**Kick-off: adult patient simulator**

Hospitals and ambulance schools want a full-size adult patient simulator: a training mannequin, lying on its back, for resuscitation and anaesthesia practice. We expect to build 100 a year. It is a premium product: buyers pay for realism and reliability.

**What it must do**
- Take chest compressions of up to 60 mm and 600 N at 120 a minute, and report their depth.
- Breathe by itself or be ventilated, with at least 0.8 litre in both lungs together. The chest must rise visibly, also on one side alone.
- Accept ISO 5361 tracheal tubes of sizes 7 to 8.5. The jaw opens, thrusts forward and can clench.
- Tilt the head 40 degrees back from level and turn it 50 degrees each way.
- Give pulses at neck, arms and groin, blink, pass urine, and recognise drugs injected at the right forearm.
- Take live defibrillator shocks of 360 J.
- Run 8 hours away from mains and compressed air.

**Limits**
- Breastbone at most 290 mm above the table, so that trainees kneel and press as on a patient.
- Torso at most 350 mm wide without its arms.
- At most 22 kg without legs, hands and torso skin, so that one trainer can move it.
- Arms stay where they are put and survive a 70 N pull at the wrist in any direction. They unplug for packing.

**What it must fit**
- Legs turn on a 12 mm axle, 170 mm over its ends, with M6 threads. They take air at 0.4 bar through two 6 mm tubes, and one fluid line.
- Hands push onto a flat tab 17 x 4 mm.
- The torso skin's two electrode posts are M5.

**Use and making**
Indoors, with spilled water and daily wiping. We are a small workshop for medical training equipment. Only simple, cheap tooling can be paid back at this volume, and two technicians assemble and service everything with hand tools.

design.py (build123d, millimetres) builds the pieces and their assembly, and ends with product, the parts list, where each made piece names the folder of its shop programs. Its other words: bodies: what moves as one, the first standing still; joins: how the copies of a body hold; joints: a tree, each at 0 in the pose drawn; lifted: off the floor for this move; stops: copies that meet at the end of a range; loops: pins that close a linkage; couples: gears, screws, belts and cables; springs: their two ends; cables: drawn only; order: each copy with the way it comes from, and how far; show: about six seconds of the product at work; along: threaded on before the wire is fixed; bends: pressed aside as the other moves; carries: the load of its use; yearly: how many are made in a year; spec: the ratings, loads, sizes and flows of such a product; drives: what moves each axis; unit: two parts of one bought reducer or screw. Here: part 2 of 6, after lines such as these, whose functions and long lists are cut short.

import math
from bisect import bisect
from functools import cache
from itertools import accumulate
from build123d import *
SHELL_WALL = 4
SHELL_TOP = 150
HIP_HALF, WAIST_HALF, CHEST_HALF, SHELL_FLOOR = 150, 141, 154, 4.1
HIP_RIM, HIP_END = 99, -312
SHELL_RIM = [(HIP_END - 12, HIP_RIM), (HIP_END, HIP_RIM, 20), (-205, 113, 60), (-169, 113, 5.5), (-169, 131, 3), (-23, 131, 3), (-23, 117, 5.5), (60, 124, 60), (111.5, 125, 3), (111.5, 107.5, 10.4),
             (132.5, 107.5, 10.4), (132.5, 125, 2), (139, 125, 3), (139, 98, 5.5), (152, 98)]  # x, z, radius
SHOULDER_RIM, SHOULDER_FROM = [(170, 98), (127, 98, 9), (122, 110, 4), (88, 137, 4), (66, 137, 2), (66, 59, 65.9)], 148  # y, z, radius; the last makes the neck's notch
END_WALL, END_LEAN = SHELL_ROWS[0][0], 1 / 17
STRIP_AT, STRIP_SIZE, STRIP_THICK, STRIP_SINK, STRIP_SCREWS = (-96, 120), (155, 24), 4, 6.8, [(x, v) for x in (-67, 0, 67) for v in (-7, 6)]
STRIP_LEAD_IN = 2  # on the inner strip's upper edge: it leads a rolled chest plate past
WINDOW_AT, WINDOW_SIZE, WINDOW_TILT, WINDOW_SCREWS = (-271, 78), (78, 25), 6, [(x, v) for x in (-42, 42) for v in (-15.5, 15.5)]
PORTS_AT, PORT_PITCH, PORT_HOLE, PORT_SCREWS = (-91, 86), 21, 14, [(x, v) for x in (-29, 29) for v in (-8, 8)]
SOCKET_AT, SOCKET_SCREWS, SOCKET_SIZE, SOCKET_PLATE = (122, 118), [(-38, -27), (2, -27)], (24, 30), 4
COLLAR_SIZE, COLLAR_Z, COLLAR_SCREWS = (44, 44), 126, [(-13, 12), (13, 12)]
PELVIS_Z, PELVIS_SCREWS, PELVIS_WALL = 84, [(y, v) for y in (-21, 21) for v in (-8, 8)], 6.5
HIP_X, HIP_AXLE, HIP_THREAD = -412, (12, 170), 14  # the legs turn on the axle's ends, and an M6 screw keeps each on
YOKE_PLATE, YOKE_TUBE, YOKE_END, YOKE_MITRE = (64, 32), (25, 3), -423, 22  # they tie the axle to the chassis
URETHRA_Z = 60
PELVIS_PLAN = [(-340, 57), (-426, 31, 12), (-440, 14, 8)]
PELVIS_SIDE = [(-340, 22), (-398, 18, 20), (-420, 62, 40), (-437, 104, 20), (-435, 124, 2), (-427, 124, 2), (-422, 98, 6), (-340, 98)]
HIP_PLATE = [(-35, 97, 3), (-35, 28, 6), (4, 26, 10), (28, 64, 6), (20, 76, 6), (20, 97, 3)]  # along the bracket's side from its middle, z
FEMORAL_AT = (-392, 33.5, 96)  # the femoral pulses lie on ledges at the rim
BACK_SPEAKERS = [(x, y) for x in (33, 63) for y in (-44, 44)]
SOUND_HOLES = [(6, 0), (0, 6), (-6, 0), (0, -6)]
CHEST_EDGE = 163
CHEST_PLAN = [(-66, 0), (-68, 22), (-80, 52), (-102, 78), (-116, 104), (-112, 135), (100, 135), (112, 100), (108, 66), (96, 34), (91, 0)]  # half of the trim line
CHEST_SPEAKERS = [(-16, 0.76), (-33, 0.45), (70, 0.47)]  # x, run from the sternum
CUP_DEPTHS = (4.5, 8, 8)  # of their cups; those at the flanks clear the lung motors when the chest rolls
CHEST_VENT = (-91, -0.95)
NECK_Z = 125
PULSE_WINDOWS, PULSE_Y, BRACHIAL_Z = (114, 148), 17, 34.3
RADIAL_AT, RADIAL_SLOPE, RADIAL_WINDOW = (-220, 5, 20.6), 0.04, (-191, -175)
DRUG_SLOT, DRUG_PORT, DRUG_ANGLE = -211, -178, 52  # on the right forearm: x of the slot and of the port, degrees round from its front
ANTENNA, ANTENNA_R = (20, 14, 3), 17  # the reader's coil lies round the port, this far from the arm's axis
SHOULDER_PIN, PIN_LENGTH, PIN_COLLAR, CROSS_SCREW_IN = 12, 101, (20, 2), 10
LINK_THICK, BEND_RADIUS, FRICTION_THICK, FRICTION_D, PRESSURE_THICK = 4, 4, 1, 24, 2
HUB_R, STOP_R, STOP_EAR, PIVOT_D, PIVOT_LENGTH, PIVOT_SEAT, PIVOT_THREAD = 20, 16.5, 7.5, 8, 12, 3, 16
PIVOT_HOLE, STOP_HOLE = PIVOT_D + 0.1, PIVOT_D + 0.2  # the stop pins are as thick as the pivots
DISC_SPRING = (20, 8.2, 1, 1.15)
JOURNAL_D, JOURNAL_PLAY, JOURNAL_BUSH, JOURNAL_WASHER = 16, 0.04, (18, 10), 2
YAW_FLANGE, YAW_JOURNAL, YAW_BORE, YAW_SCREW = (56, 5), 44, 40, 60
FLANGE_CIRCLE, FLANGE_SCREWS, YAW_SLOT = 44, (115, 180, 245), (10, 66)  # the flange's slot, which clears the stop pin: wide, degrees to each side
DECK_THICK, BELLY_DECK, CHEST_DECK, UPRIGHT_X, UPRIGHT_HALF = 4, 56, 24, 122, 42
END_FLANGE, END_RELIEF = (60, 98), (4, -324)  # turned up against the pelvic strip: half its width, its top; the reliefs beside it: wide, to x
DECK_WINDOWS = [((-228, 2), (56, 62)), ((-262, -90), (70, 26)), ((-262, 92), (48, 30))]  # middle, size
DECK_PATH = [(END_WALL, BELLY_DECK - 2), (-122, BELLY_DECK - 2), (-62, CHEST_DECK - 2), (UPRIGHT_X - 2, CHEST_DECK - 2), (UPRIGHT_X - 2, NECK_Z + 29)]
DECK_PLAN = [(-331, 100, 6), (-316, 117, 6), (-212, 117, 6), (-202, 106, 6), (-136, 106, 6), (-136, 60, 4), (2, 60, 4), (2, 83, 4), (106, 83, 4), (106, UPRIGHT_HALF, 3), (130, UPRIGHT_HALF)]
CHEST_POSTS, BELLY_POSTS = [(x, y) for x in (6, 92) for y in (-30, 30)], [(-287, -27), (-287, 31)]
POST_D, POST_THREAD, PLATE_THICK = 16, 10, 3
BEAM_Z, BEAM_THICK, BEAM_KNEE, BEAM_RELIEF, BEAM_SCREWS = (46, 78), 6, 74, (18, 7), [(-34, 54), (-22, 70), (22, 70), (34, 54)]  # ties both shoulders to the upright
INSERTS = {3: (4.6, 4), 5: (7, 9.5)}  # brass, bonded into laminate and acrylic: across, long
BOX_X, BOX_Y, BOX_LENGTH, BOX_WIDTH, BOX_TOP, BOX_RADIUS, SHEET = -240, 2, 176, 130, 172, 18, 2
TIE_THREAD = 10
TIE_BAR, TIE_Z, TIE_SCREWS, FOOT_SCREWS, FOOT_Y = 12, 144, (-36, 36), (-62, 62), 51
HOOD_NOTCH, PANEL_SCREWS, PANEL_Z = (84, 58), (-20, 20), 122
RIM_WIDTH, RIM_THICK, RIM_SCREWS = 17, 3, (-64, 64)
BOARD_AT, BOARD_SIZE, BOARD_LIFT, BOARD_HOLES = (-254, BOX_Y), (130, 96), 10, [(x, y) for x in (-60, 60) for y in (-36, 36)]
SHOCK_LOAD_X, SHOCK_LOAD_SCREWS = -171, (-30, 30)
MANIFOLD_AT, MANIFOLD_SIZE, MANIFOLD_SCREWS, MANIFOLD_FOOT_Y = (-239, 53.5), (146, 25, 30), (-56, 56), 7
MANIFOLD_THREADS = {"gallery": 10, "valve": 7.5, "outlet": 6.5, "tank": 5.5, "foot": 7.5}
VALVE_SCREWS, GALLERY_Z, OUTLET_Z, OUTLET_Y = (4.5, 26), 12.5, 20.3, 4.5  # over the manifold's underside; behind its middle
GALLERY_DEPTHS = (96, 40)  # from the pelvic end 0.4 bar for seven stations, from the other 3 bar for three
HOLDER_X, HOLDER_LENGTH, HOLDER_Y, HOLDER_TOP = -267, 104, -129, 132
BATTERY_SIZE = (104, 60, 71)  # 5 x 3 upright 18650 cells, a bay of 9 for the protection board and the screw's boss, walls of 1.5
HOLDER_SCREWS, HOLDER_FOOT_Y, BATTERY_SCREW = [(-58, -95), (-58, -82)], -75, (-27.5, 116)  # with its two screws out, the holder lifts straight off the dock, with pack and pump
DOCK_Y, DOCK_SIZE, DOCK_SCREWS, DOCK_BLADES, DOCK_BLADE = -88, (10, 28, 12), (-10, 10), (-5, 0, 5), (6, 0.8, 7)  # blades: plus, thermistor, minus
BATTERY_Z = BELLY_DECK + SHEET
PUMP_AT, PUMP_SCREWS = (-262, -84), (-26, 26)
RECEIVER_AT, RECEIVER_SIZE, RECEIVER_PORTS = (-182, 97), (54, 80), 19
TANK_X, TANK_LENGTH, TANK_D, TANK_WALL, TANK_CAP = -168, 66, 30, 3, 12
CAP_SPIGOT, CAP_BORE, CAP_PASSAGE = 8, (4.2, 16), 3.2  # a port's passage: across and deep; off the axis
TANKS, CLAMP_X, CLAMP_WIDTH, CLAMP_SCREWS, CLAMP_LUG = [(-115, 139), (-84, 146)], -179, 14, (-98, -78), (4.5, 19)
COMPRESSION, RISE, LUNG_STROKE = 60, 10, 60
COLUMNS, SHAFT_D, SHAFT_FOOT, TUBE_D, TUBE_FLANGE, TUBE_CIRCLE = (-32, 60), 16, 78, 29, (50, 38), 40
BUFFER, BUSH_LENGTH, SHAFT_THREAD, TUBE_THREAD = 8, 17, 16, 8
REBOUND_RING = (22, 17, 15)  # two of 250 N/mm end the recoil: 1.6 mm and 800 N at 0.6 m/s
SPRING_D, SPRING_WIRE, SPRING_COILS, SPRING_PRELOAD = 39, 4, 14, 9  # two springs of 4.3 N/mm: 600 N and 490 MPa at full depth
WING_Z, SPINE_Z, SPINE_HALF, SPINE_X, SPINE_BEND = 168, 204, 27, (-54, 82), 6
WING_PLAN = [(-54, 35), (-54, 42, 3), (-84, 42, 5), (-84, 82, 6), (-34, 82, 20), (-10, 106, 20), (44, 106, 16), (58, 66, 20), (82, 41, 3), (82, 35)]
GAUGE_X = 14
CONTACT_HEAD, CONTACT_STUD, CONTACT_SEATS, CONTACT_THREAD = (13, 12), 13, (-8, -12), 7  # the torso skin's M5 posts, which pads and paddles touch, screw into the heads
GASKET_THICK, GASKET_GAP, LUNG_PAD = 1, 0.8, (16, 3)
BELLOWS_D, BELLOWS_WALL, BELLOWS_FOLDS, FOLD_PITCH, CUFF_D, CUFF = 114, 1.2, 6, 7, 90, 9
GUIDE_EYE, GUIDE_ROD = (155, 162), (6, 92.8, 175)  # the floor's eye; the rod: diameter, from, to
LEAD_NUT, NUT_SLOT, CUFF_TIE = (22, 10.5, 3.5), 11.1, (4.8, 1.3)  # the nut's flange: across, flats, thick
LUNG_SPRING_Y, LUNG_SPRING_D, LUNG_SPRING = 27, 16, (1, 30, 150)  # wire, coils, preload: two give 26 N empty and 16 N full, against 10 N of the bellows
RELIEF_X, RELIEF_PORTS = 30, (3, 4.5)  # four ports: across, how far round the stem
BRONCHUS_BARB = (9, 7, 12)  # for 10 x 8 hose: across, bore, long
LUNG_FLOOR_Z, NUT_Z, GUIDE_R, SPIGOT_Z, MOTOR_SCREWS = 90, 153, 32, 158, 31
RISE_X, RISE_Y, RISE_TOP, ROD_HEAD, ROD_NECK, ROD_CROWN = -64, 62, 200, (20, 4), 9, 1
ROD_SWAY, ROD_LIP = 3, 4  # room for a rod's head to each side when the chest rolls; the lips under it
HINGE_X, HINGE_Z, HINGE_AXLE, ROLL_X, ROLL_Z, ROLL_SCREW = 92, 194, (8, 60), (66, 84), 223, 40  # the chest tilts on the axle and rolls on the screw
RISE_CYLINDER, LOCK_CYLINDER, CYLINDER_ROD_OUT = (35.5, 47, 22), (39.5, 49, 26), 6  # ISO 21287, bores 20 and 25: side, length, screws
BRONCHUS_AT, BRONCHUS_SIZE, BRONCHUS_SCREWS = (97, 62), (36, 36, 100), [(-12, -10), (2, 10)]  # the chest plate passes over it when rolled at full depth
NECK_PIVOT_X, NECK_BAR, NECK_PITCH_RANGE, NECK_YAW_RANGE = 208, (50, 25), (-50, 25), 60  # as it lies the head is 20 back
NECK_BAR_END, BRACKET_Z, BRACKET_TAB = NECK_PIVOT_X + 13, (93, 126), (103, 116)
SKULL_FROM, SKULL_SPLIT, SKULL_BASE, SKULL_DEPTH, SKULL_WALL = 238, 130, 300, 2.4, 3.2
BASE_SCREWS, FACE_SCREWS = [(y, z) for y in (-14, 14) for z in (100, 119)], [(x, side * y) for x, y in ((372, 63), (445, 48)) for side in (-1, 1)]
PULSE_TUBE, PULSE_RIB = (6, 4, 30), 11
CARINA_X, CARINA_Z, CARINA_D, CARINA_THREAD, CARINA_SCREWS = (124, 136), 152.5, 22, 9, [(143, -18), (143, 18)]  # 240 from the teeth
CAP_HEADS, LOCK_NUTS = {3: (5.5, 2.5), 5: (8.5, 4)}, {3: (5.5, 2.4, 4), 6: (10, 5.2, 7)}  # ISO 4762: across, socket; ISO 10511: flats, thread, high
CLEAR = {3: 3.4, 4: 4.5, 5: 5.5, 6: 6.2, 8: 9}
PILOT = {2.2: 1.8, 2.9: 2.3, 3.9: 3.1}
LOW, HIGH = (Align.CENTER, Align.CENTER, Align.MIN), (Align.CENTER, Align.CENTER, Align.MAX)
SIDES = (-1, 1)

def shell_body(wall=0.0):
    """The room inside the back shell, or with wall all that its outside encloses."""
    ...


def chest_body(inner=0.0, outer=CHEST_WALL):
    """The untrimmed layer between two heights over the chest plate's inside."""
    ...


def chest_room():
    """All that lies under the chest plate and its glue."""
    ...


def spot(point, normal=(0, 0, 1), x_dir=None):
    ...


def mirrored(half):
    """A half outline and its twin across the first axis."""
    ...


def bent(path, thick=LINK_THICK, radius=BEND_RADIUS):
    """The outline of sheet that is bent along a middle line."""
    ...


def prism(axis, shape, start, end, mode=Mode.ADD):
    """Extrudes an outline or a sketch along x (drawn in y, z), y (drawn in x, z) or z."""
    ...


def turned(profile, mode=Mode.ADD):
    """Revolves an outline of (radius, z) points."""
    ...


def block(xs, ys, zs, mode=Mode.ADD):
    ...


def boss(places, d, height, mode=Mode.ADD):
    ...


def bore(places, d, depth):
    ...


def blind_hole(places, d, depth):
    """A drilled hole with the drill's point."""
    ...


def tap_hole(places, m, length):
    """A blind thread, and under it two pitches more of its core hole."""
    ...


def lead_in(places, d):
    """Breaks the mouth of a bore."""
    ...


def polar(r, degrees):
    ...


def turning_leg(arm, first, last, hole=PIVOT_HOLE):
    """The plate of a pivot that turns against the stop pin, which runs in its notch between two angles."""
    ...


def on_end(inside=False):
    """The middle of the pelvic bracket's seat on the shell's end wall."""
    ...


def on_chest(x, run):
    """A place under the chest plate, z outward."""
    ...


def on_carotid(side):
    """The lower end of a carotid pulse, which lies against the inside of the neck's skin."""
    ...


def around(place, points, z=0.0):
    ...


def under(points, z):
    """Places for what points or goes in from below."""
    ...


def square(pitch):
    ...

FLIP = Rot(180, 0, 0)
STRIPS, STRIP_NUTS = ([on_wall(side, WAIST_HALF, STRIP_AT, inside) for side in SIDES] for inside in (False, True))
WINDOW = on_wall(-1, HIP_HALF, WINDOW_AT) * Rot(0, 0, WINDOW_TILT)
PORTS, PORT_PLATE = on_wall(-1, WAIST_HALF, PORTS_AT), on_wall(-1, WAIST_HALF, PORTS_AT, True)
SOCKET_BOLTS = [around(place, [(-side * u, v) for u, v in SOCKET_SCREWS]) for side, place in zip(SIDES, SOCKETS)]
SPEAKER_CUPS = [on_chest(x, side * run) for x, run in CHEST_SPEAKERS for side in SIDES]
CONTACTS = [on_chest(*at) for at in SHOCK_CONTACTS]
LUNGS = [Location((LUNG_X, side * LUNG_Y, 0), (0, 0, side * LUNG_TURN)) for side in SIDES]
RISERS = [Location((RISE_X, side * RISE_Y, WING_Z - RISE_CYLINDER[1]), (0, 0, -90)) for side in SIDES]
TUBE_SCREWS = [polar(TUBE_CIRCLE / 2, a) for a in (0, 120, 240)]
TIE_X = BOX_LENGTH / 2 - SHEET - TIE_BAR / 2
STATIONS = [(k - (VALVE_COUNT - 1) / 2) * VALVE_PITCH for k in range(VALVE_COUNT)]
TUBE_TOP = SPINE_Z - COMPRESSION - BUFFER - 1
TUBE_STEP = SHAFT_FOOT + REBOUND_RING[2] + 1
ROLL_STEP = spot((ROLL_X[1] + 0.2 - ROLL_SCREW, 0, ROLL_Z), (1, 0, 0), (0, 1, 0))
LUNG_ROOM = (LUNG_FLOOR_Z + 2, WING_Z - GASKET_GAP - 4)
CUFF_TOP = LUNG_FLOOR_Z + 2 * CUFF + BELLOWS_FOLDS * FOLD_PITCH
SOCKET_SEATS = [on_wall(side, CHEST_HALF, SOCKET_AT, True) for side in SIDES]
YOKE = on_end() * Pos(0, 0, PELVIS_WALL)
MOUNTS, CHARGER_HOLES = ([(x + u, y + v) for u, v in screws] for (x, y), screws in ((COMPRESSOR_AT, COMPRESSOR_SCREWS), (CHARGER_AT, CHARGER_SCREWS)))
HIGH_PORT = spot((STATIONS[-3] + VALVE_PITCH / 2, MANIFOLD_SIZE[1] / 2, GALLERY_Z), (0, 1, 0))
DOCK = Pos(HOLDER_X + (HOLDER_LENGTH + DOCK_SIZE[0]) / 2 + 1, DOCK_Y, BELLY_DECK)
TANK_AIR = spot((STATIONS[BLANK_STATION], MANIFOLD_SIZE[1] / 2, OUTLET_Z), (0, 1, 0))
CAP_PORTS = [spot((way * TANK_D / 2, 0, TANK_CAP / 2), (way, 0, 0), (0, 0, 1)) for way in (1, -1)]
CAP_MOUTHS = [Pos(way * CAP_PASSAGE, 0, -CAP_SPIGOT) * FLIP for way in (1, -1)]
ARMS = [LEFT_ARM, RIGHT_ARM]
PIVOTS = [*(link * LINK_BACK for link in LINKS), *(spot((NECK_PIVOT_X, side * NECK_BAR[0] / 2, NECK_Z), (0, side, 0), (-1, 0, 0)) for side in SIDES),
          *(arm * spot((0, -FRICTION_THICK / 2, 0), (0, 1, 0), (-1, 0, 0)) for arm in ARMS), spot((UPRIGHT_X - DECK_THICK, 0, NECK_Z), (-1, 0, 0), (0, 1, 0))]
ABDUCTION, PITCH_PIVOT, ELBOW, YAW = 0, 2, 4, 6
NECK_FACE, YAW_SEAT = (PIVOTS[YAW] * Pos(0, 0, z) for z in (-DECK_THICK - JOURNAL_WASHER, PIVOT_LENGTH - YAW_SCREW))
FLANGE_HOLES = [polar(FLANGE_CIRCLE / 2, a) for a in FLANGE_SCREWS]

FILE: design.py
STACK = [*accumulate((FRICTION_THICK + LINK_THICK, FRICTION_THICK, PRESSURE_THICK, DISC_SPRING[3], DISC_SPRING[3]))]  # under the outer washer, the pressure plate, each spring and the screw's head
# Pulse tubes: z runs along each, x points to the finger
FEMORALS = [spot((FEMORAL_AT[0], side * FEMORAL_AT[1], FEMORAL_AT[2]), (PELVIS_PLAN[0][0] - PELVIS_PLAN[1][0], side * (PELVIS_PLAN[0][1] - PELVIS_PLAN[1][1]), 0), (0, 0, 1)) for side in SIDES]
CAROTIDS = [on_carotid(side) for side in SIDES]
BRACHIAL_BEDS = {side: spot(((sum(PULSE_WINDOWS) - PULSE_TUBE[2]) / 2, side * PULSE_Y, BRACHIAL_Z), (1, 0, 0), (0, side * 0.3, 1)) for side in SIDES}
RADIAL_BED = spot(RADIAL_AT, (1, 0, RADIAL_SLOPE), (-RADIAL_SLOPE, 0, 1))
BRACHIALS, RADIALS = [arm * BRACHIAL_BEDS[side] for side, arm in zip(SIDES, ARMS)], [arm * RADIAL_BED for arm in ARMS]
DRUG_SEATS = [Rot(DRUG_ANGLE, 0, 0) * Pos(x, 0, ANTENNA_R) for x in (DRUG_SLOT, DRUG_PORT)]
TAPES = [spot((173, -147, 62), (0.2, -0.25, -0.9)), spot((207, -177, 27), (0.85, -0.5, 0))]
# Here the arms' lines part: two tubes on the left, one on the right, the carotids' tube; then the leads
COUPLINGS = [spot((141, -114, 130), (0.35, -0.8, -0.5)), spot((138, -111, 117), (0.35, -0.8, -0.5)), spot((141, 114, 134), (0.35, 0.8, -0.5)), spot((335.5, -142.9, 58.6), (25, 47, 2))]
ARM_PLUGS, SENSOR_SEAT = [spot((122.4, side * 111.3, 131), (8, side, 36)) for side in SIDES], spot((139, 119, 113), (0.58, 0.79, -0.18))
PULSE_ENDS = [*(place * FLIP for place in (*RADIALS, FEMORALS[1])), CAROTIDS[0] * Pos(0, 0, PULSE_TUBE[2])]


def pulse_groove(places):
    """An open bed, in which a pulse tube is backed against the finger and has room to swell."""
    r, length = PULSE_TUBE[0] / 2 + 0.05, PULSE_TUBE[2]
    with BuildPart(mode=Mode.PRIVATE) as groove:
        boss([(0, 0, -2)], 2 * r, length + 4)
        prism("z", mirrored([(0, r + 0.4), (8, r + 4)]), -2, length + 2)
    with Locations(*places):
        add(groove.part, mode=Mode.SUBTRACT)


def rim_waste():
    """What the router takes off the side walls, in x and z."""
    return [*SHELL_RIM, (SHELL_RIM[-1][0], SHELL_TOP + 20), (SHELL_RIM[0][0], SHELL_TOP + 20)]


def shoulder_waste():
    """What it takes off the shoulder end, in y and z."""
    rim = [*SHOULDER_RIM, *((-p[0], *p[1:]) for p in SHOULDER_RIM[::-1])]
    return [*rim, (rim[-1][0], SHELL_TOP + 20), (rim[0][0], SHELL_TOP + 20)]


def shell_holes():
    """Place on the outside, diameter and countersink of each hole that is drilled through the back shell."""
    floor = Pos(0, 0, SHELL_FLOOR - SHELL_WALL) * FLIP
    return [*((p, CLEAR[3], 0) for place in STRIPS for p in around(place, STRIP_SCREWS)),
            *((p, CLEAR[3], 0) for p in around(WINDOW, WINDOW_SCREWS) + around(PORTS, PORT_SCREWS)),
            *((p, PORT_HOLE, 0) for p in around(PORTS, [(k * PORT_PITCH, 0) for k in (-1, 0, 1)])),
            *((p, CLEAR[4], 0) for p in SOCKET_BOLTS[0] + SOCKET_BOLTS[1]), *((p, CLEAR[5], 0) for p in around(on_end(), PELVIS_SCREWS)),
            *((Pos(*at) * floor, CLEAR[4], 9.2) for at in CHEST_POSTS + BELLY_POSTS),
            *((p, 3, 0) for at in BACK_SPEAKERS for p in around(Pos(*at) * floor, SOUND_HOLES))]


def window_outline():
    """The display's opening, in x and z."""
    corners = around(WINDOW, [(u * (WINDOW_SIZE[0] / 2 + 0.8), v * (WINDOW_SIZE[1] / 2 + 1)) for u, v in ((-1, -1), (1, -1), (1, 1), (-1, 1))], -SHELL_WALL / 2)
    return [(c.position.X, c.position.Z, 2.2) for c in corners]


def make_back_shell():
    holes = shell_holes()
    with BuildPart() as waste:
        block((END_WALL - 20, HIP_END - 6), (-170, 170), (HIP_RIM, SHELL_TOP + 20))
        prism("y", rim_waste(), -170, 170)
        prism("x", shoulder_waste(), SHOULDER_FROM, 220)
        prism("y", window_outline(), -170, -120)
        for d in sorted({d for _, d, _ in holes}):
            boss([p * Pos(0, 0, -SHELL_WALL - 1) for p, size, _ in holes if size == d], d, SHELL_WALL + 2)
        with Locations(*[p * Pos(0, 0, 0.5) for p, _, sink in holes if sink]):
            Cone(2, 5.1, 3.1, align=HIGH)
    with BuildPart() as shell:
        add(shell_body(SHELL_WALL))
        add(shell_body(), mode=Mode.SUBTRACT)
        add(waste.part, mode=Mode.SUBTRACT)
    return shell.part


def rounded_plate(size, thick, holes, d):
    with BuildPart() as plate:
        with BuildSketch():
            RectangleRounded(*size, 5)
            if holes:
                with Locations(*holes):
                    Circle(d / 2, mode=Mode.SUBTRACT)
        extrude(amount=thick)
    return plate.part


def make_side_strip():
    with BuildPart() as strip:
        add(rounded_plate(STRIP_SIZE, STRIP_THICK, STRIP_SCREWS, CLEAR[3]))
        with Locations(*[(*at, STRIP_THICK) for at in STRIP_SCREWS]):
            Cone(0, STRIP_SINK / 2, STRIP_SINK / 2, align=HIGH, mode=Mode.SUBTRACT)
    return strip.part


def make_inner_strip():
    end, edge = STRIP_SIZE[0] / 2, STRIP_SIZE[1] / 2
    with BuildPart() as strip:
        add(rounded_plate(STRIP_SIZE, STRIP_THICK, STRIP_SCREWS, INSERTS[3][0] + 0.1))
        prism("x", [(edge - STRIP_LEAD_IN, STRIP_THICK), (edge, STRIP_THICK - STRIP_LEAD_IN), (edge, STRIP_THICK)], -end, end, Mode.SUBTRACT)
    return strip.part


def make_collar_plate():
    return rounded_plate(COLLAR_SIZE, STRIP_THICK, COLLAR_SCREWS, INSERTS[3][0] + 0.1)


def make_collar_clamp():
    """Pinches the edge of the torso skin against the collar plate."""
    return rounded_plate(COLLAR_SIZE, 3, COLLAR_SCREWS, CLEAR[3])


def make_pelvic_strip():
    return rounded_plate((172, 32), STRIP_THICK, PELVIS_SCREWS, CLEAR[5])


def make_hip_plate():
    with BuildPart() as plate:
        prism("z", HIP_PLATE, 0, STRIP_THICK)
    return plate.part


def make_pelvic_bracket():
    seat = on_end()
    with BuildPart() as bracket:
        prism("z", mirrored(PELVIS_PLAN), 0, 130)
        prism("y", PELVIS_SIDE, -60, 60, Mode.INTERSECT)
        with BuildPart(mode=Mode.SUBTRACT):
            prism("z", mirrored([(-351, 49.6), (-424, 27.4, 8), (-434, 13, 4)]), 0, 130)
            prism("y", [(-340, 26), (-396, 22, 16), (-416, 64, 40), (-433, 105, 20), (-431, 130), (-340, 130)], -60, 60, Mode.INTERSECT)
        split(bisect_by=Plane(seat))
        with Locations(seat * Pos(0, 0, PELVIS_WALL)):
            Box(YOKE_PLATE[0] + 1, YOKE_PLATE[1] + 1, DECK_THICK, align=LOW, mode=Mode.SUBTRACT)
        boss(around(seat, PELVIS_SCREWS), 6, 100, Mode.SUBTRACT)  # the yoke's screws, and their driver's way through the front wall
        bore([spot((HIP_X, 60, PELVIS_Z), (0, 1, 0))], HIP_AXLE[0] + 1, 120)
        boss(FEMORALS, PULSE_RIB, PULSE_TUBE[2])
        block((-400, -352), (-60, 60), (PELVIS_SIDE[-1][1], 110), Mode.SUBTRACT)
        pulse_groove(FEMORALS)
        bore([spot((-430, 0, URETHRA_Z), (-1, 0, 0))], 9, 30)  # the urethra's tube
    return bracket.part


def make_yoke_plate():
    """Its screws pass through bracket, shell and pelvic strip into the chassis."""
    return rounded_plate(YOKE_PLATE, DECK_THICK, PELVIS_SCREWS, CLEAR[5])


def make_yoke_tube():
    """Welded to the yoke plate; a set screw goes through it and the hip axle."""
    side, wall = YOKE_TUBE
    with BuildSketch() as section:
        with Locations((0, PELVIS_Z)):
            RectangleRounded(side, side, wall + 1.5)
            RectangleRounded(side - 2 * wall, side - 2 * wall, 1.5, mode=Mode.SUBTRACT)
    with BuildPart() as tube:
        prism("x", section.sketch, YOKE_END - side, END_WALL)
        split(bisect_by=Plane(YOKE * Pos(0, 0, DECK_THICK)))
        split(bisect_by=Plane(Pos(YOKE_END, 0, PELVIS_Z) * Rot(0, 90 - YOKE_MITRE, 0)))
        bore([spot((HIP_X, side / 2, PELVIS_Z), (0, 1, 0))], HIP_AXLE[0] + 0.1, side)
        bore([(HIP_X, 0, PELVIS_Z + side / 2)], 5, side)
    return tube.part


def make_hip_axle():
    r, length = HIP_AXLE[0] / 2, HIP_AXLE[1]
    with BuildPart() as axle:
        turned([(0, 0), (r - 1, 0), (r, 1), (r, length - 1), (r - 1, length), (0, length)])
        tap_hole([(0, 0, length), FLIP], 6, HIP_THREAD)
        bore([spot((r, 0, length / 2), (1, 0, 0))], 5.2, 2 * r)
    return axle.part


def make_port_plate():
    with BuildPart() as plate:
        with BuildSketch():
            RectangleRounded(70, 26, 3)
            with Locations(*PORT_SCREWS):
                Circle(1.5, mode=Mode.SUBTRACT)
            for k, d in ((1, 12), (0, 8), (-1, 10)):  # main switch M12 x 1, charging socket M8 x 1, air inlet M10 x 1
                with Locations((k * PORT_PITCH, 0)):
                    Circle(d / 2, mode=Mode.SUBTRACT)
        extrude(amount=PLATE_THICK)
    return plate.part


def make_shoulder_plate():
    with BuildPart() as plate:
        prism("z", [(-47, -35, 4), (10, -35, 4), (10, -14, 4), (12, 0, 6), (10, 12, 6), (-14, 12, 6), (-20, 4, 6), (-47, 4, 4)], 0, SOCKET_PLATE)
        bore(around(Location(), SOCKET_SCREWS, SOCKET_PLATE), 4, SOCKET_PLATE)
        bore([(0, 0, SOCKET_PLATE)], 16.2, SOCKET_PLATE)
    return plate.part


def make_shoulder_socket():
    """Takes the arm's shoulder pin; a set screw goes through both."""
    r, length = SOCKET_SIZE[0] / 2 - 1, SOCKET_SIZE[1]
    with BuildPart() as socket:
        turned([(SHOULDER_PIN / 2, 0.5), (SHOULDER_PIN / 2 + 0.5, 0), (7.5, 0), (8, 0.5), (8, SOCKET_PLATE), (r, SOCKET_PLATE), (r, length - 0.5), (r - 0.5, length), (SHOULDER_PIN / 2, length)])
        bore([spot((0, r, length - CROSS_SCREW_IN), (0, 1, 0))], 5, 2 * r)
    return socket.part


def make_shoulder_beam():
    """Bolted to the chassis, and welded to both shoulder plates and along the underside of their sockets."""
    low, screw = ((SOCKET_SEATS[1] * Pos(0, v, SOCKET_PLATE)).position for v in (-35, SOCKET_SCREWS[1][1]))
    outer, inner = ((SOCKET_SEATS[1] * Pos(0, 0.95 - SOCKET_SIZE[0] / 2, z)).position for z in (SOCKET_PLATE, SOCKET_SIZE[1] - 6))
    half = [(BEAM_KNEE, BEAM_Z[0], 30), (low.Y, low.Z), (outer.Y, outer.Z), (inner.Y, inner.Z), (inner.Y - 10, inner.Z - 3, 10), (BEAM_KNEE, BEAM_Z[1], 10)]
    with BuildSketch() as relief:
        SlotOverall(*BEAM_RELIEF)
    with BuildPart() as beam:
        prism("x", half + [(-p[0], *p[1:]) for p in half[::-1]], UPRIGHT_X, UPRIGHT_X + BEAM_THICK)
        bore([spot((UPRIGHT_X, *at), (-1, 0, 0)) for at in BEAM_SCREWS], CLEAR[5], BEAM_THICK)
        for side in SIDES:  # room for the tap and the screw's tip
            prism("x", Pos(side * screw.Y, screw.Z) * relief.sketch, UPRIGHT_X, UPRIGHT_X + BEAM_THICK, Mode.SUBTRACT)
    return beam.part


def deck_holes():
    """Diameter and place of the holes in the two decks: whole sizes up to 5 are tapped."""
    return {CLEAR[4]: [*CHEST_POSTS, *BELLY_POSTS, *((x + u, v) for x in COLUMNS for u, v in TUBE_SCREWS), (GAUGE_X, 0), *MOUNTS, *CHARGER_HOLES,
                       *((CLAMP_X, y) for y in CLAMP_SCREWS), *((BRONCHUS_AT[0] + u, side * BRONCHUS_AT[1] + v) for side in SIDES for u, v in BRONCHUS_SCREWS)],
            4: [*((BOX_X + u, BOX_Y + side * FOOT_Y) for side in SIDES for u in FOOT_SCREWS), *((HOLDER_X + u, y) for u, y in HOLDER_SCREWS)],
            3: [*((BOARD_AT[0] + u, BOARD_AT[1] + v) for u, v in BOARD_HOLES), *((SHOCK_LOAD_X, BOX_Y + v) for v in SHOCK_LOAD_SCREWS)],
            CLEAR[3]: [(DOCK.position.X, DOCK_Y + v) for v in DOCK_SCREWS], CLEAR[5]: [RECEIVER_AT], 26: [(x, 0) for x in COLUMNS]}


def make_chassis():
    top, (half, rim), (relief, root) = DECK_PATH[-1][1], END_FLANGE, END_RELIEF
    seat = (on_end(True) * Pos(0, 0, STRIP_THICK + DECK_THICK / 2)).position
    flange = [(seat.X + (seat.Z - z) * END_LEAN, z) for z in (rim, DECK_PATH[0][1])]
    with BuildPart() as chassis:
        prism("y", bent(DECK_PATH, DECK_THICK, DECK_THICK), -120, 120)
        prism("z", mirrored([(root, half + relief), (DECK_PLAN[0][0], half + relief), *DECK_PLAN]), 0, 160, Mode.INTERSECT)
        prism("y", bent([*flange, (root, DECK_PATH[0][1])], DECK_THICK, DECK_THICK), -half, half)
        for side in SIDES:
            prism("x", [(side * UPRIGHT_HALF, NECK_Z + 9), (side * UPRIGHT_HALF, top), (side * 24, top)], UPRIGHT_X - DECK_THICK, UPRIGHT_X, Mode.SUBTRACT)
        for d, places in deck_holes().items():
            bore([(*at, BELLY_DECK) for at in places], d, BELLY_DECK)
        with BuildSketch(Plane.XY.offset(BELLY_DECK)):
            for at, size in DECK_WINDOWS:
                with Locations(at):
                    RectangleRounded(*size, 8)
        extrude(amount=-DECK_THICK, mode=Mode.SUBTRACT)
        bore([*(spot((UPRIGHT_X, *at), (1, 0, 0)) for at in BEAM_SCREWS), *around(PIVOTS[YAW], FLANGE_HOLES), *around(on_end(True), PELVIS_SCREWS, STRIP_THICK + DECK_THICK)], 5, DECK_THICK)
        with BuildSketch(Plane.YZ.offset(UPRIGHT_X).shift_origin((UPRIGHT_X, 0, NECK_Z))):  # the neck spindle sits here, and the neck's stop pin runs in the slot
            Circle(JOURNAL_D / 2 + 0.1)
            with BuildLine(mode=Mode.PRIVATE) as run:
                CenterArc((0, 0), STOP_R, 0.8 - NECK_YAW_RANGE, 2 * NECK_YAW_RANGE - 1.6)
            SlotArc(run.edge(), PIVOT_D + 0.5)
        extrude(amount=-DECK_THICK, mode=Mode.SUBTRACT)
    return chassis.part


def post(top):
    length, r = top - DECK_THICK - SHELL_FLOOR, POST_D / 2
    with BuildPart() as spacer:
        turned([(0, 0), (r - 0.5, 0), (r, 0.5), (r, length - 0.5), (r - 0.5, length), (0, length)])
        tap_hole([(0, 0, length), FLIP], 4, POST_THREAD)
    return spacer.part


def make_chest_post():
    return post(CHEST_DECK)


def make_belly_post():
    return post(BELLY_DECK)


def hood_notch(wider=0.0, foot=0.0):
    """Cables and air pass through one at each end."""
    half, top = HOOD_NOTCH[0] / 2 + wider, BELLY_DECK + HOOD_NOTCH[1] + wider
    return [(-half, foot), (half, foot), (half, top, 12 + wider), (-half, top, 12 + wider)]


def make_hood():
    x, z = (BOX_LENGTH - SHEET) / 2, BOX_TOP - SHEET / 2
    with BuildPart() as hood:
        prism("y", bent([(-x, BELLY_DECK + 1.5), (-x, z), (x, z), (x, BELLY_DECK + 1.5)], SHEET, BOX_RADIUS), -BOX_WIDTH / 2 - 1, BOX_WIDTH / 2 + 1)
        prism("x", hood_notch(), -BOX_LENGTH, BOX_LENGTH, Mode.SUBTRACT)
        bore([spot((BOX_LENGTH, y, TIE_Z), (1, 0, 0)) for y in TIE_SCREWS], CLEAR[4], 2 * BOX_LENGTH)
        bore([(MANIFOLD_AT[0] - BOX_X + u, MANIFOLD_AT[1] - BOX_Y + MANIFOLD_FOOT_Y, BOX_TOP) for u in MANIFOLD_SCREWS], CLEAR[4], SHEET)
        bore([(u, -BOX_WIDTH / 2 + RIM_WIDTH / 2, BOX_TOP) for u in RIM_SCREWS], CLEAR[3], SHEET)
    return hood.part

def make_side_panel():
    """The far side of the enclosure; the near one is the same, turned round."""
    x, y, foot = BOX_LENGTH / 2 - SHEET - 0.3, BOX_WIDTH / 2, BELLY_DECK + 2 * SHEET
    with BuildPart() as panel:
        prism("x", bent([(FOOT_Y - 7, BELLY_DECK + SHEET / 2), (y - SHEET / 2, BELLY_DECK + SHEET / 2), (y - SHEET / 2, foot + 10)], SHEET, SHEET), -x, x)
        prism("y", [(-x, foot), (x, foot), (x, BOX_TOP - SHEET - 0.3, BOX_RADIUS), (-x, BOX_TOP - SHEET - 0.3, BOX_RADIUS)], y - SHEET, y)
        bore([(u, FOOT_Y, foot) for u in FOOT_SCREWS], CLEAR[4], 2 * SHEET)
        bore([spot((side * TIE_X, y, TIE_Z), (0, 1, 0)) for side in SIDES], CLEAR[4], SHEET)
        bore([spot((u, y, PANEL_Z), (0, 1, 0)) for u in PANEL_SCREWS], CLEAR[3], SHEET)
    return panel.part


def make_tie_bar():
    half = BOX_WIDTH / 2 - SHEET
    with BuildPart() as bar:
        Box(TIE_BAR, 2 * half, TIE_BAR)
        tap_hole([spot((0, side * half, 0), (0, side, 0)) for side in SIDES], 4, TIE_THREAD)
        bore([spot((TIE_BAR / 2, y, 0), (1, 0, 0)) for y in TIE_SCREWS], 4, TIE_BAR)
    return bar.part


def make_enclosure_rim():
    """The white band round the hood's near edge."""
    x, z, y = BOX_LENGTH / 2 + 0.3 + RIM_THICK / 2, BOX_TOP + RIM_THICK / 2, -BOX_WIDTH / 2
    with BuildPart() as rim:
        prism("y", bent([(-x, 104), (-x, z), (x, z), (x, 104)], RIM_THICK, BOX_RADIUS + SHEET), y - 1, y + RIM_WIDTH - 1)
        bore([(u, y + RIM_WIDTH / 2, z + RIM_THICK) for u in RIM_SCREWS], CLEAR[3], 2 * RIM_THICK)
    return rim.part


def make_manifold():
    """One of two blind galleries feeds each 3/2 valve, whose outlet rises to an M5 port."""
    length, width, height = MANIFOLD_SIZE
    with BuildPart() as manifold:
        Box(length, width, height, align=LOW)
        ends = [spot((side * length / 2, 0, GALLERY_Z), (side, 0, 0)) for side in SIDES]
        for end, depth in zip(ends, GALLERY_DEPTHS):
            blind_hole([end], 9, depth)
        bore(ends, 10, MANIFOLD_THREADS["gallery"])
        for z, depth in ((GALLERY_Z, width / 2), (OUTLET_Z, width / 2 + OUTLET_Y)):
            bore([spot((x, -width / 2, z), (0, -1, 0)) for x in STATIONS], 2.5, depth)
        tap_hole([spot((x, -width / 2, z), (0, -1, 0)) for x in STATIONS for z in VALVE_SCREWS], 3, MANIFOLD_THREADS["valve"])
        blind_hole([Pos(x, OUTLET_Y, height) for x in STATIONS], 4.2, height - OUTLET_Z + 1)
        bore([HIGH_PORT], 4.2, width / 2 - 2)
        bore([TANK_AIR], 4.2, width / 2 - OUTLET_Y - 0.5)
        bore([TANK_AIR], 5, MANIFOLD_THREADS["tank"])
        bore([HIGH_PORT, *((x, OUTLET_Y, height) for x in STATIONS)], 5, MANIFOLD_THREADS["outlet"])
        tap_hole([Pos(x, MANIFOLD_FOOT_Y, 0) * FLIP for x in MANIFOLD_SCREWS], 4, MANIFOLD_THREADS["foot"])
    return manifold.part


def make_battery_holder():
    y, foot, top, half = HOLDER_Y + SHEET / 2, BELLY_DECK + SHEET / 2, HOLDER_TOP - SHEET / 2, HOLDER_LENGTH / 2
    with BuildPart() as holder:
        prism("x", bent([(HOLDER_FOOT_Y, foot), (y, foot), (y, top), (HOLDER_Y + BATTERY_SIZE[1] + 1, top)], SHEET, SHEET), -half, half)
        prism("z", [(-half, HOLDER_FOOT_Y), (-half - 12, HOLDER_FOOT_Y, 3), (-half - 12, HOLDER_Y + 26, 3), (-half, HOLDER_Y + 14)], BELLY_DECK, BATTERY_Z)
        block((half - DOCK_BLADE[0] - 2, half), (DOCK_Y + DOCK_BLADES[0] - 4, HOLDER_FOOT_Y), (BELLY_DECK, BATTERY_Z), Mode.SUBTRACT)  # passes the dock's blades
        bore([(*at, BATTERY_Z) for at in HOLDER_SCREWS], CLEAR[4], SHEET)
        bore([(PUMP_AT[0] - HOLDER_X + u, PUMP_AT[1], HOLDER_TOP) for u in PUMP_SCREWS], 3, SHEET)
        bore([spot((BATTERY_SCREW[0], HOLDER_Y, BATTERY_SCREW[1]), (0, -1, 0))], CLEAR[4], SHEET)
        # windows in wall and foot save weight
        prism("y", [(-40, 66, 6), (40, 66, 6), (40, 106, 6), (-40, 106, 6)], HOLDER_Y, HOLDER_Y + SHEET, Mode.SUBTRACT)
        prism("z", [(-40, -118, 6), (36, -118, 6), (36, -82, 6), (-40, -82, 6)], BELLY_DECK, BATTERY_Z, Mode.SUBTRACT)
    return holder.part


def make_tank_tube():
    with BuildPart() as tube:
        Cylinder(TANK_D / 2, TANK_LENGTH)
        Hole(TANK_D / 2 - TANK_WALL)
    return tube.part


def tank_cap(ports):
    """Its spigot points to -z; a passage leads from there to the M5 insert of each port in its rim."""
    r, spigot = TANK_D / 2, TANK_D / 2 - TANK_WALL - 0.05
    with BuildPart() as cap:
        turned([(0, -CAP_SPIGOT), (spigot - 0.5, -CAP_SPIGOT), (spigot, 0.5 - CAP_SPIGOT), (spigot, 0), (r, 0), (r, TANK_CAP - 1), (r - 1, TANK_CAP), (0, TANK_CAP)])
        blind_hole(CAP_MOUTHS[:ports], *CAP_BORE)
        blind_hole(CAP_PORTS[:ports], INSERTS[5][0] + 0.1, INSERTS[5][1])
    return cap.part


def make_tank_cap():
    return tank_cap(1)


def make_filler_cap():
    return tank_cap(2)


def make_tank_clamp():
    """Two slit rings on a foot, each drawn shut by a screw; two thin rings steady the far ends."""
    half, ring, far, (lug, screw_z) = CLAMP_WIDTH / 2, TANK_D / 2 + 3.5, TANK_X + TANK_LENGTH / 2 - CLAMP_X - 1, CLAMP_LUG
    with BuildPart() as clamp:
        prism("x", [(CLAMP_SCREWS[0] - 7, BELLY_DECK), (CLAMP_SCREWS[1] + 7, BELLY_DECK), (CLAMP_SCREWS[1] + 7, 72, 6), (TANKS[1][0], 90, 20), TANKS[1], TANKS[0], (CLAMP_SCREWS[0] - 7, 105, 20)], -half, half)
        boss([spot((-half, *at), (1, 0, 0)) for at in TANKS], 2 * ring, CLAMP_WIDTH)
        block((half, far), (-100, -90), (114, 126))
        prism("x", [(-100, 114), (-90, 114), TANKS[1], TANKS[0]], far - 3, far)
        boss([spot((far - 3, *at), (1, 0, 0)) for at in TANKS], 2 * ring, 3)
        for y, z in TANKS:
            prism("x", [(y - lug, z), (y + 9, z), (y + 9, z + screw_z + 3, 2), (y - lug, z + screw_z + 3, 1)], -half, half)
            block((-half, half), (y - 0.75, y + 0.75), (z, z + screw_z + 3), Mode.SUBTRACT)
        bore([spot((far, *at), (1, 0, 0)) for at in TANKS], TANK_D + 0.3, far + half)
        lugs = [spot((0, y - lug, z + screw_z), (0, -1, 0)) for y, z in TANKS]
        bore(lugs, PILOT[2.9], lug + 9)
        bore(lugs, 3.3, lug)
        boss(lugs, 6, 8, Mode.SUBTRACT)
        bore([Pos(0, y, BELLY_DECK) * FLIP for y in CLAMP_SCREWS], PILOT[3.9], 12)
    return clamp.part


def chest_outline():
    """The chest plate's trim line, seen from above: the costal arch and the neckline."""
    arch, neckline = (Edge.make_spline([Vector(*p) for p in mirrored(half)]) for half in (CHEST_PLAN[5::-1], CHEST_PLAN[6:]))
    return arch, neckline


def chest_holes():
    return [*((p, 2) for cup in SPEAKER_CUPS for p in around(cup, SOUND_HOLES)), (on_chest(*CHEST_VENT), 2), *((p, 14) for p in CONTACTS)]


def make_chest_plate():
    arch, neckline = chest_outline()
    with BuildPart() as plate:
        add(chest_body())
        prism("z", Face(Wire([arch, neckline, *(Edge.make_line(arch @ k, neckline @ k) for k in (0, 1))])), CHEST_EDGE, 280, Mode.INTERSECT)
        for d in (2, 14):
            bore([p * Pos(0, 0, 12) for p, size in chest_holes() if size == d], d, 18)
    return plate.part


def make_chest_frame():
    """Webs that are bonded under the chest plate: sternum, T-slots for the heads of the rise rods, cups for speakers and contacts."""
    top, seat, tail, step = 270, SPINE_Z + PLATE_THICK, SPINE_X[1], ROLL_STEP.position.X
    flank, upper_right = SPEAKER_CUPS[1].position, CONTACTS[1].position
    web, half, lip, flats = RISE_X + 9, ROD_HEAD[0] / 2 + ROD_SWAY, RISE_TOP - ROD_HEAD[1] - 1.5, LOCK_NUTS[6][0] / 2 + 0.2
    with BuildPart() as frame:
        prism("y", [(-58, seat + 6), (-12, seat + 6), (-8, seat), (44, seat), (48, seat + 6), (tail, seat + 6), (tail, top), (-58, top)], -13, 13)
        block((-52, step - 18), (-8, 8), (seat + 14, top), Mode.SUBTRACT)
        prism("z", mirrored([(GAUGE_X - 6, 5, 4), (GAUGE_X + 17, 5, 4)]), seat, seat + 5, Mode.SUBTRACT)
        bore([(GAUGE_X, 0, seat + 14)], 8, 14)
        block((web, web + 9), (-RISE_Y, RISE_Y), (seat + 6, top))
        block((60, 80), (-54, 54), (seat + 8, top))
        block((ROLL_X[0] - 0.3, tail), (-14, 14), (seat, ROLL_Z + 10), Mode.SUBTRACT)
        bore([spot((tail, 0, ROLL_Z), (1, 0, 0))], PIVOT_D + 0.2, tail - step)
        bore([spot((step, 0, ROLL_Z), (1, 0, 0))], 6.4, 13)
        block((step - 10.5, step - 3), (-6.2, 13), (ROLL_Z - flats, ROLL_Z + flats), Mode.SUBTRACT)  # holds the roll screw's nut
        for side in SIDES:
            y = side * RISE_Y
            block((RISE_X - half - 3, web + 6), (y - half - 4, y + half + 4), (RISE_TOP, top))
            block((RISE_X - half - 3, RISE_X + 1), (y - half - 4, y + half + 4), (lip - ROD_LIP, RISE_TOP))
            block((RISE_X - half + 1, web), (y - half, y + half), (RISE_TOP + 6, top), Mode.SUBTRACT)
            prism("z", bent([(web + 3, y), (flank.X - 9, side * (flank.Y - 6))], 5), RISE_TOP + 1, top)
            block((web + 3, CHEST_SPEAKERS[1][0] - 8), (side * 48, side * 54), (seat + 6, top))
        prism("z", bent([(RISE_X - half, -RISE_Y - half - 2), (CONTACTS[0].position.X, CONTACTS[0].position.Y + 6)], 5), lip - 2, top)
        for y in (-RISE_Y, RISE_Y):
            block((RISE_X - half, web + 6), (y - half, y + half), (lip, RISE_TOP + 0.4), Mode.SUBTRACT)  # pressed down, the chest lies on its seat, not on the rods
            block((RISE_X - ROD_NECK / 2 - ROD_SWAY, web), (y - ROD_NECK / 2 - ROD_SWAY, y + ROD_NECK / 2 + ROD_SWAY), (0, lip), Mode.SUBTRACT)
        prism("z", bent([(68, 62), (upper_right.X + 4, upper_right.Y - 9)], 8), seat - 2, top)
        boss([p * Pos(0, 0, -CUP_DEPTHS[k // 2]) for k, p in enumerate(SPEAKER_CUPS)], 28, 15)
        boss([p * Pos(0, 0, CONTACT_SEATS[1] - 1) for p in CONTACTS], 20, 20)
        bore([p * Pos(0, 0, -3) for p in SPEAKER_CUPS], 20.4, 26)
        bore([p * Pos(0, 0, 9) for p in SPEAKER_CUPS], 16, 13)
        bore([p * Pos(0, 0, 9) for p in CONTACTS], 14, 9 - CONTACT_SEATS[0])
        bore([p * Pos(0, 0, 9) for p in CONTACTS], 6.2, 24)
        bore([p * Pos(0, 0, CONTACT_SEATS[1]) for p in CONTACTS], 16, 22)
        add(chest_room(), mode=Mode.INTERSECT)
    return frame.part


def make_chest_gimbal():
    """The chest's hinge at the neck: it tilts between the carriage's walls, and the chest rolls on it, so the rods only push."""
    half, (nose, tail), x, z = SPINE_HALF - PLATE_THICK / 2 - 0.4, ROLL_X, HINGE_X, HINGE_Z
    with BuildPart() as gimbal:
        prism("y", [(x - 8, z - 8, 4), (x + 8, z - 8, 6), (x + 8, z + 8, 6), (x + 2, ROLL_Z - 8, 3), (tail, ROLL_Z - 7), (tail, ROLL_Z + 8), (nose, ROLL_Z + 8), (nose, ROLL_Z - 9), (nose + 5, ROLL_Z - 14), (x - 8, ROLL_Z - 14, 2)], -half, half)
        prism("x", [(-half, z - 8), (half, z - 8), (half, z + 8, 4), (9, ROLL_Z - 10, 4), (9, ROLL_Z + 8, 7), (-9, ROLL_Z + 8, 7), (-9, ROLL_Z - 10, 4), (-half, z + 8, 4)], nose, x + 8, Mode.INTERSECT)
        bore([spot((x, half, z), (0, 1, 0))], PIVOT_D + 0.2, 2 * half)
        bore([spot((tail, 0, ROLL_Z), (1, 0, 0))], PIVOT_D + 0.3, tail - nose)
    return gimbal.part


def stud_profile(d, height, length):
    """A chamfered head on an M6 stud with a relief."""
    return [(0, -length), (2.2, -length), (3, 0.8 - length), (3, -2), (2.3, -2), (2.3, 0), (d / 2, 0), (d / 2, height - 1), (d / 2 - 1, height), (0, height)]


def make_shock_contact():
    with BuildPart() as stud:
        turned(stud_profile(*CONTACT_HEAD, CONTACT_STUD))
        tap_hole([(0, 0, CONTACT_HEAD[1])], 5, CONTACT_THREAD)
    return stud.part


def make_guide_tube():
    r, (flange, thick), top, step = TUBE_D / 2, TUBE_FLANGE, TUBE_TOP - CHEST_DECK, TUBE_STEP - CHEST_DECK
    with BuildPart() as tube:
        turned([(12.5, 0), (flange / 2 - 0.5, 0), (flange / 2, 0.5), (flange / 2, thick), (r, thick), (r, top - 1), (r - 1, top), (9.5, top), (9, top - 0.5), (9, step + 0.5), (9.5, step), (12.5, step)])
        tap_hole([Pos(*at, 0) * FLIP for at in TUBE_SCREWS], 4, TUBE_THREAD)
    return tube.part


def make_guide_shaft():
    r, length = SHAFT_D / 2, SPINE_Z - SHAFT_FOOT
    with BuildPart() as shaft:
        turned([(0, 0), (r - 0.8, 0), (r, 0.8), (r, length - 0.8), (r - 0.8, length), (0, length)])
        tap_hole([(0, 0, length), FLIP], 8, SHAFT_THREAD)
    return shaft.part


def ring(outer, inner, height):
    with BuildPart() as part:
        with BuildSketch():
            Circle(outer / 2)
            Circle(inner / 2, mode=Mode.SUBTRACT)
        extrude(amount=height)
    return part.part


def make_buffer():
    return ring(TUBE_D, SHAFT_D + 1, BUFFER)


def make_rebound_ring():
    return ring(*REBOUND_RING)


def make_chest_spring():
    return ring(SPRING_D, SPRING_D - 2 * SPRING_WIRE, SPINE_Z - CHEST_DECK - TUBE_FLANGE[1])


def make_carriage():
    wing, spine, top = WING_Z + PLATE_THICK / 2, SPINE_Z + PLATE_THICK / 2, WING_Z + PLATE_THICK
    with BuildPart() as carriage:
        prism("x", bent([(-36, wing), (-SPINE_HALF, wing), (-SPINE_HALF, spine), (SPINE_HALF, spine), (SPINE_HALF, wing), (36, wing)], PLATE_THICK, SPINE_BEND), *SPINE_X)
        for side in SIDES:
            prism("z", [(p[0], side * p[1], *p[2:]) for p in WING_PLAN], WING_Z, top)
            ear = [(SPINE_X[1], HINGE_Z - 15), (HINGE_X + 9, HINGE_Z - 9, 6), (HINGE_X + 9, HINGE_Z + 9, 6), (SPINE_X[1] + 6, HINGE_Z + 9, 2), (SPINE_X[1] + 2, HINGE_Z + 2), (SPINE_X[1], HINGE_Z + 2)]
            prism("y", ear, side * SPINE_HALF - PLATE_THICK / 2, side * SPINE_HALF + PLATE_THICK / 2)
        bore([spot((HINGE_X, 40, HINGE_Z), (0, 1, 0))], PIVOT_D + 0.3, 80)
        bore([(x, 0, spine + 2) for x in COLUMNS], CLEAR[8], 4)
        bore([(GAUGE_X, 0, spine + 2)], CLEAR[4], 4)
        for place in LUNGS:
            bore([place * Pos(0, 0, top)], 22.3, PLATE_THICK)  # NEMA 17 pilot and screws
            bore(around(place, square(MOTOR_SCREWS), top), CLEAR[3], PLATE_THICK)
            bore([place * Pos(-GUIDE_R, 0, top)], 12.5, PLATE_THICK)
        for place in RISERS:
            bore([place * Pos(0, 0, RISE_CYLINDER[1] + PLATE_THICK)], 12, PLATE_THICK)
            bore(around(place, square(RISE_CYLINDER[2])[::3], RISE_CYLINDER[1] + PLATE_THICK), CLEAR[5], PLATE_THICK)
    return carriage.part


def make_rod_head():
    """Its crown lifts the chest; its rim keeps the chest on when the patient is turned over."""
    r, neck, top = ROD_HEAD[0] / 2, ROD_NECK / 2, RISE_TOP - WING_Z - CYLINDER_ROD_OUT
    with BuildPart() as head:
        turned([*stud_profile(ROD_NECK, top, 10)[:-3], (neck, top - ROD_HEAD[1]), (r, top - ROD_HEAD[1]), (r, top - ROD_CROWN), (3, top), (0, top)])
        bore([spot((neck, 0, top / 3), (1, 0, 0))], 3, ROD_NECK)  # for a tommy bar
    return head.part


def make_lung_gasket():
    """One on each side of the carriage seals the lung against the face of its motor."""
    with BuildPart() as gasket:
        with BuildSketch():
            RectangleRounded(42, 42, 5)
            Circle(11.5, mode=Mode.SUBTRACT)
            with Locations(*square(MOTOR_SCREWS)):
                Circle(CLEAR[3] / 2, mode=Mode.SUBTRACT)
        extrude(amount=GASKET_THICK)
    return gasket.part


def make_lung_pad():
    """A full lung lands on this when the chest is pressed; its floor lifts off the lead nut, and the air goes out."""
    with BuildPart() as pad:
        Cylinder(LUNG_PAD[0] / 2, LUNG_PAD[1], align=LOW)
    return pad.part


def barb(places, d, bore_d, length):
    """A spigot with a ridge, for a hose that is pushed on."""
    with BuildPart(mode=Mode.PRIVATE) as spigot:
        turned([(bore_d / 2, 0), (d / 2, 0), (d / 2, length - 4), (d / 2 + 0.6, length - 4), (d / 2 - 0.1, length), (bore_d / 2, length)])
    with Locations(*places):
        add(spigot.part)


def cuff_rim(z, way):
    """The seat of a bellows' cuff, with a shoulder at z and a lead-in at its free end."""
    r, end = CUFF_D / 2, z + way * CUFF
    return [(r + 3, z), (r, z), (r, end - way), (r - 1, end), (r - 3, end)]


def make_lung_lid():
    r, top, ceiling = CUFF_D / 2, WING_Z - GASKET_GAP, LUNG_ROOM[1]
    spigot, pegs = spot((r + 4, 0, SPIGOT_Z), (1, 0, 0)), under([(0, side * LUNG_SPRING_Y) for side in SIDES], ceiling)
    with BuildPart() as lid:
        turned([(7, top), (r, top, 1), (r, CUFF_TOP + 1.4), (r + 3, CUFF_TOP + 1.4), *cuff_rim(CUFF_TOP, -1), (r - 3, ceiling), (7, ceiling)])
        boss([(-GUIDE_R, 0, top)], 12, 10)
        boss([spigot * FLIP], 13, 5)
        barb([spigot], *BRONCHUS_BARB)
        bore([spigot], BRONCHUS_BARB[1], 10)
        boss(pegs, LUNG_SPRING_D - 3.2, LUNG_STROKE + 7)
        boss(pegs, LUNG_SPRING_D - 7.2, LUNG_STROKE + 7, Mode.SUBTRACT)
        bore([Pos(-GUIDE_R, 0, ceiling) * FLIP], GUIDE_ROD[0] + 0.1, GUIDE_ROD[2] - ceiling)
        bore([(*at, top) for at in square(MOTOR_SCREWS)], CLEAR[3], 4)
    return lid.part


def make_lung_floor():
    """It hangs on the lead nut by the top of its slotted column, and two springs in its tubes press it down."""
    r, z, bed, half, springs = CUFF_D / 2, LUNG_FLOOR_Z, LUNG_ROOM[0], NUT_SLOT / 2, [(0, side * LUNG_SPRING_Y, LUNG_ROOM[0]) for side in SIDES]
    with BuildPart() as floor:
        turned([(0, z - 2), (r + 3, z - 2, 1), *cuff_rim(z, 1), (r - 3, bed), (0, bed)])
        prism("z", mirrored([(-15, half + 3, 3), (LEAD_NUT[0] / 2, half + 3, 1)]), bed, GUIDE_EYE[1])
        boss([(-GUIDE_R, 0, GUIDE_EYE[0])], 13, GUIDE_EYE[1] - GUIDE_EYE[0])
        prism("y", [(-13, z), (-13, GUIDE_EYE[1]), (-GUIDE_R, GUIDE_EYE[1]), (-GUIDE_R, GUIDE_EYE[0]), (7 - GUIDE_R, GUIDE_EYE[0]), (7 - GUIDE_R, z)], -2.5, 2.5)
        bore([(-GUIDE_R, 0, GUIDE_EYE[1])], GUIDE_ROD[0] + 0.3, GUIDE_EYE[1] - GUIDE_EYE[0])
        block((-LEAD_NUT[0] / 2 - 0.4, LEAD_NUT[0] / 2), (-half, half), (NUT_Z - LUNG_STROKE, NUT_Z + LEAD_NUT[2]), Mode.SUBTRACT)
        bore([(0, 0, GUIDE_EYE[1])], NUT_SLOT - 0.3, GUIDE_EYE[1] - NUT_Z)
        boss(springs, LUNG_SPRING_D + 4.6, LUNG_STROKE + 8)
        boss(springs, LUNG_SPRING_D + 1.4, LUNG_STROKE + 8, Mode.SUBTRACT)
        bore([spot((12, y, bed + 6), (1, 0, 0)) for _, y, _ in springs], 6, 24)  # air and powder pass here
        bore([(RELIEF_X, 0, bed)], 2.5, 4)
        bore(around(Pos(RELIEF_X, 0, bed), [polar(RELIEF_PORTS[1], a) for a in range(0, 360, 90)]), RELIEF_PORTS[0], 4)
    return floor.part


def make_lung_spring():
    return ring(LUNG_SPRING_D, LUNG_SPRING_D - 2 * LUNG_SPRING[0], LUNG_ROOM[1] - LUNG_ROOM[0])


def make_guide_rod():
    """Keeps the lung's floor from turning; the E-clip in its groove ends the stroke."""
    d, foot, top = GUIDE_ROD
    r, groove = d / 2, GUIDE_EYE[0] - LUNG_STROKE - foot
    with BuildPart() as rod:
        turned([(0, 0), (r - 0.3, 0), (r, 0.3), (r, groove - 0.75), (2.5, groove - 0.75), (2.5, groove), (r, groove), (r, top - foot - 0.6), (r - 0.6, top - foot), (0, top - foot)])
    return rod.part


def bellows_line(out):
    """The inside (0) or the outside (1) of the bellows' wall, from the lower cuff up."""
    cuff, crest, start = CUFF_D / 2 + out * BELLOWS_WALL, BELLOWS_D / 2 - (1 - out) * BELLOWS_WALL, LUNG_FLOOR_Z + CUFF
    points = [(cuff, LUNG_FLOOR_Z)]
    for k in range(BELLOWS_FOLDS):
        z, root, tip = start + k * FOLD_PITCH, 1.6 - out * BELLOWS_WALL, 0.4 + out * BELLOWS_WALL
        points += [(cuff, z + root), (crest, z + FOLD_PITCH / 2 - tip), (crest, z + FOLD_PITCH / 2 + tip), (cuff, z + FOLD_PITCH - root)]
    return [(*p, 0.3 + 1.1 * out) if p[0] == crest else p for p in points] + [(cuff, CUFF_TOP)]


def make_bellows():
    with BuildPart() as bellows:
        turned(bellows_line(1) + bellows_line(0)[::-1])
    return bellows.part


def make_neck_spindle():
    """Its flange is screwed to the back of the upright, and is a friction face; the yaw screw passes through it."""
    r, (flange, thick), (wide, swing) = (JOURNAL_D - JOURNAL_PLAY) / 2, YAW_FLANGE, YAW_SLOT
    with BuildPart() as spindle:
        turned([(STOP_HOLE / 2, -YAW_JOURNAL), (r - 0.8, -YAW_JOURNAL), (r, 0.8 - YAW_JOURNAL), (r, 0), (flange / 2, 0), (flange / 2, thick - 0.5), (flange / 2 - 0.5, thick), (STOP_HOLE / 2, thick)])
        with BuildSketch():
            with BuildLine(mode=Mode.PRIVATE) as run:
                CenterArc((0, 0), STOP_R + 0.5, -swing, 2 * swing)
            SlotArc(run.edge(), wide)
        extrude(amount=thick, mode=Mode.SUBTRACT)
        bore([(*at, thick) for at in FLANGE_HOLES], CLEAR[5], thick)
    return spindle.part


def make_neck_bar():
    """It turns on the neck spindle in two bushes. The pivot screws go into its sides and the floor of its bore, with locking compound."""
    sides = PIVOTS[PITCH_PIVOT:ELBOW]
    with BuildPart() as bar:
        block((NECK_FACE.position.X, NECK_BAR_END), (-NECK_BAR[0] / 2, NECK_BAR[0] / 2), (NECK_Z - NECK_BAR[1] / 2, NECK_Z + NECK_BAR[1] / 2))
        blind_hole([NECK_FACE], JOURNAL_BUSH[0], YAW_BORE)
        lead_in([NECK_FACE], JOURNAL_BUSH[0])
        blind_hole([YAW_SEAT, *sides], PIVOT_HOLE, PIVOT_SEAT)
        tap_hole([YAW_SEAT, *sides], 6, PIVOT_THREAD)
        blind_hole([place * Pos(STOP_R, 0, 0) for place in (NECK_FACE, *sides)], PIVOT_HOLE, PIVOT_LENGTH)
        tap_hole([(*at, NECK_Z + NECK_BAR[1] / 2) for at in CARINA_SCREWS], 4, CARINA_THREAD)
    return bar.part


def make_head_cheek():
    """About the neck's pitch axis; its notch takes a tab of the head bracket."""
    end, (low, high), (a, b) = SKULL_BASE - NECK_PIVOT_X, (z - NECK_Z for z in BRACKET_Z), (z - NECK_Z for z in BRACKET_TAB)
    arm = [(0, -14), (end - 16, low), (end, low), (end, a - 0.1), (end - LINK_THICK, a - 0.1), (end - LINK_THICK, b + 0.1), (end, b + 0.1), (end, high), (end - 16, high), (0, 14)]
    with BuildPart() as cheek:
        prism("z", turning_leg(arm, 180 + NECK_PITCH_RANGE[0], 180 + NECK_PITCH_RANGE[1]), 0, LINK_THICK)
    return cheek.part


def make_head_bracket():
    y, (low, high), (a, b) = NECK_BAR[0] / 2 + FRICTION_THICK, BRACKET_Z, BRACKET_TAB
    side = [(y, low), (y, a), (y + LINK_THICK, a), (y + LINK_THICK, b), (y, b), (y, high)]
    with BuildPart() as bracket:
        prism("x", side + [(-u, z) for u, z in side[::-1]], SKULL_BASE - LINK_THICK, SKULL_BASE)
        bore([spot((SKULL_BASE, *at), (1, 0, 0)) for at in BASE_SCREWS], CLEAR[4], LINK_THICK)
    return bracket.part
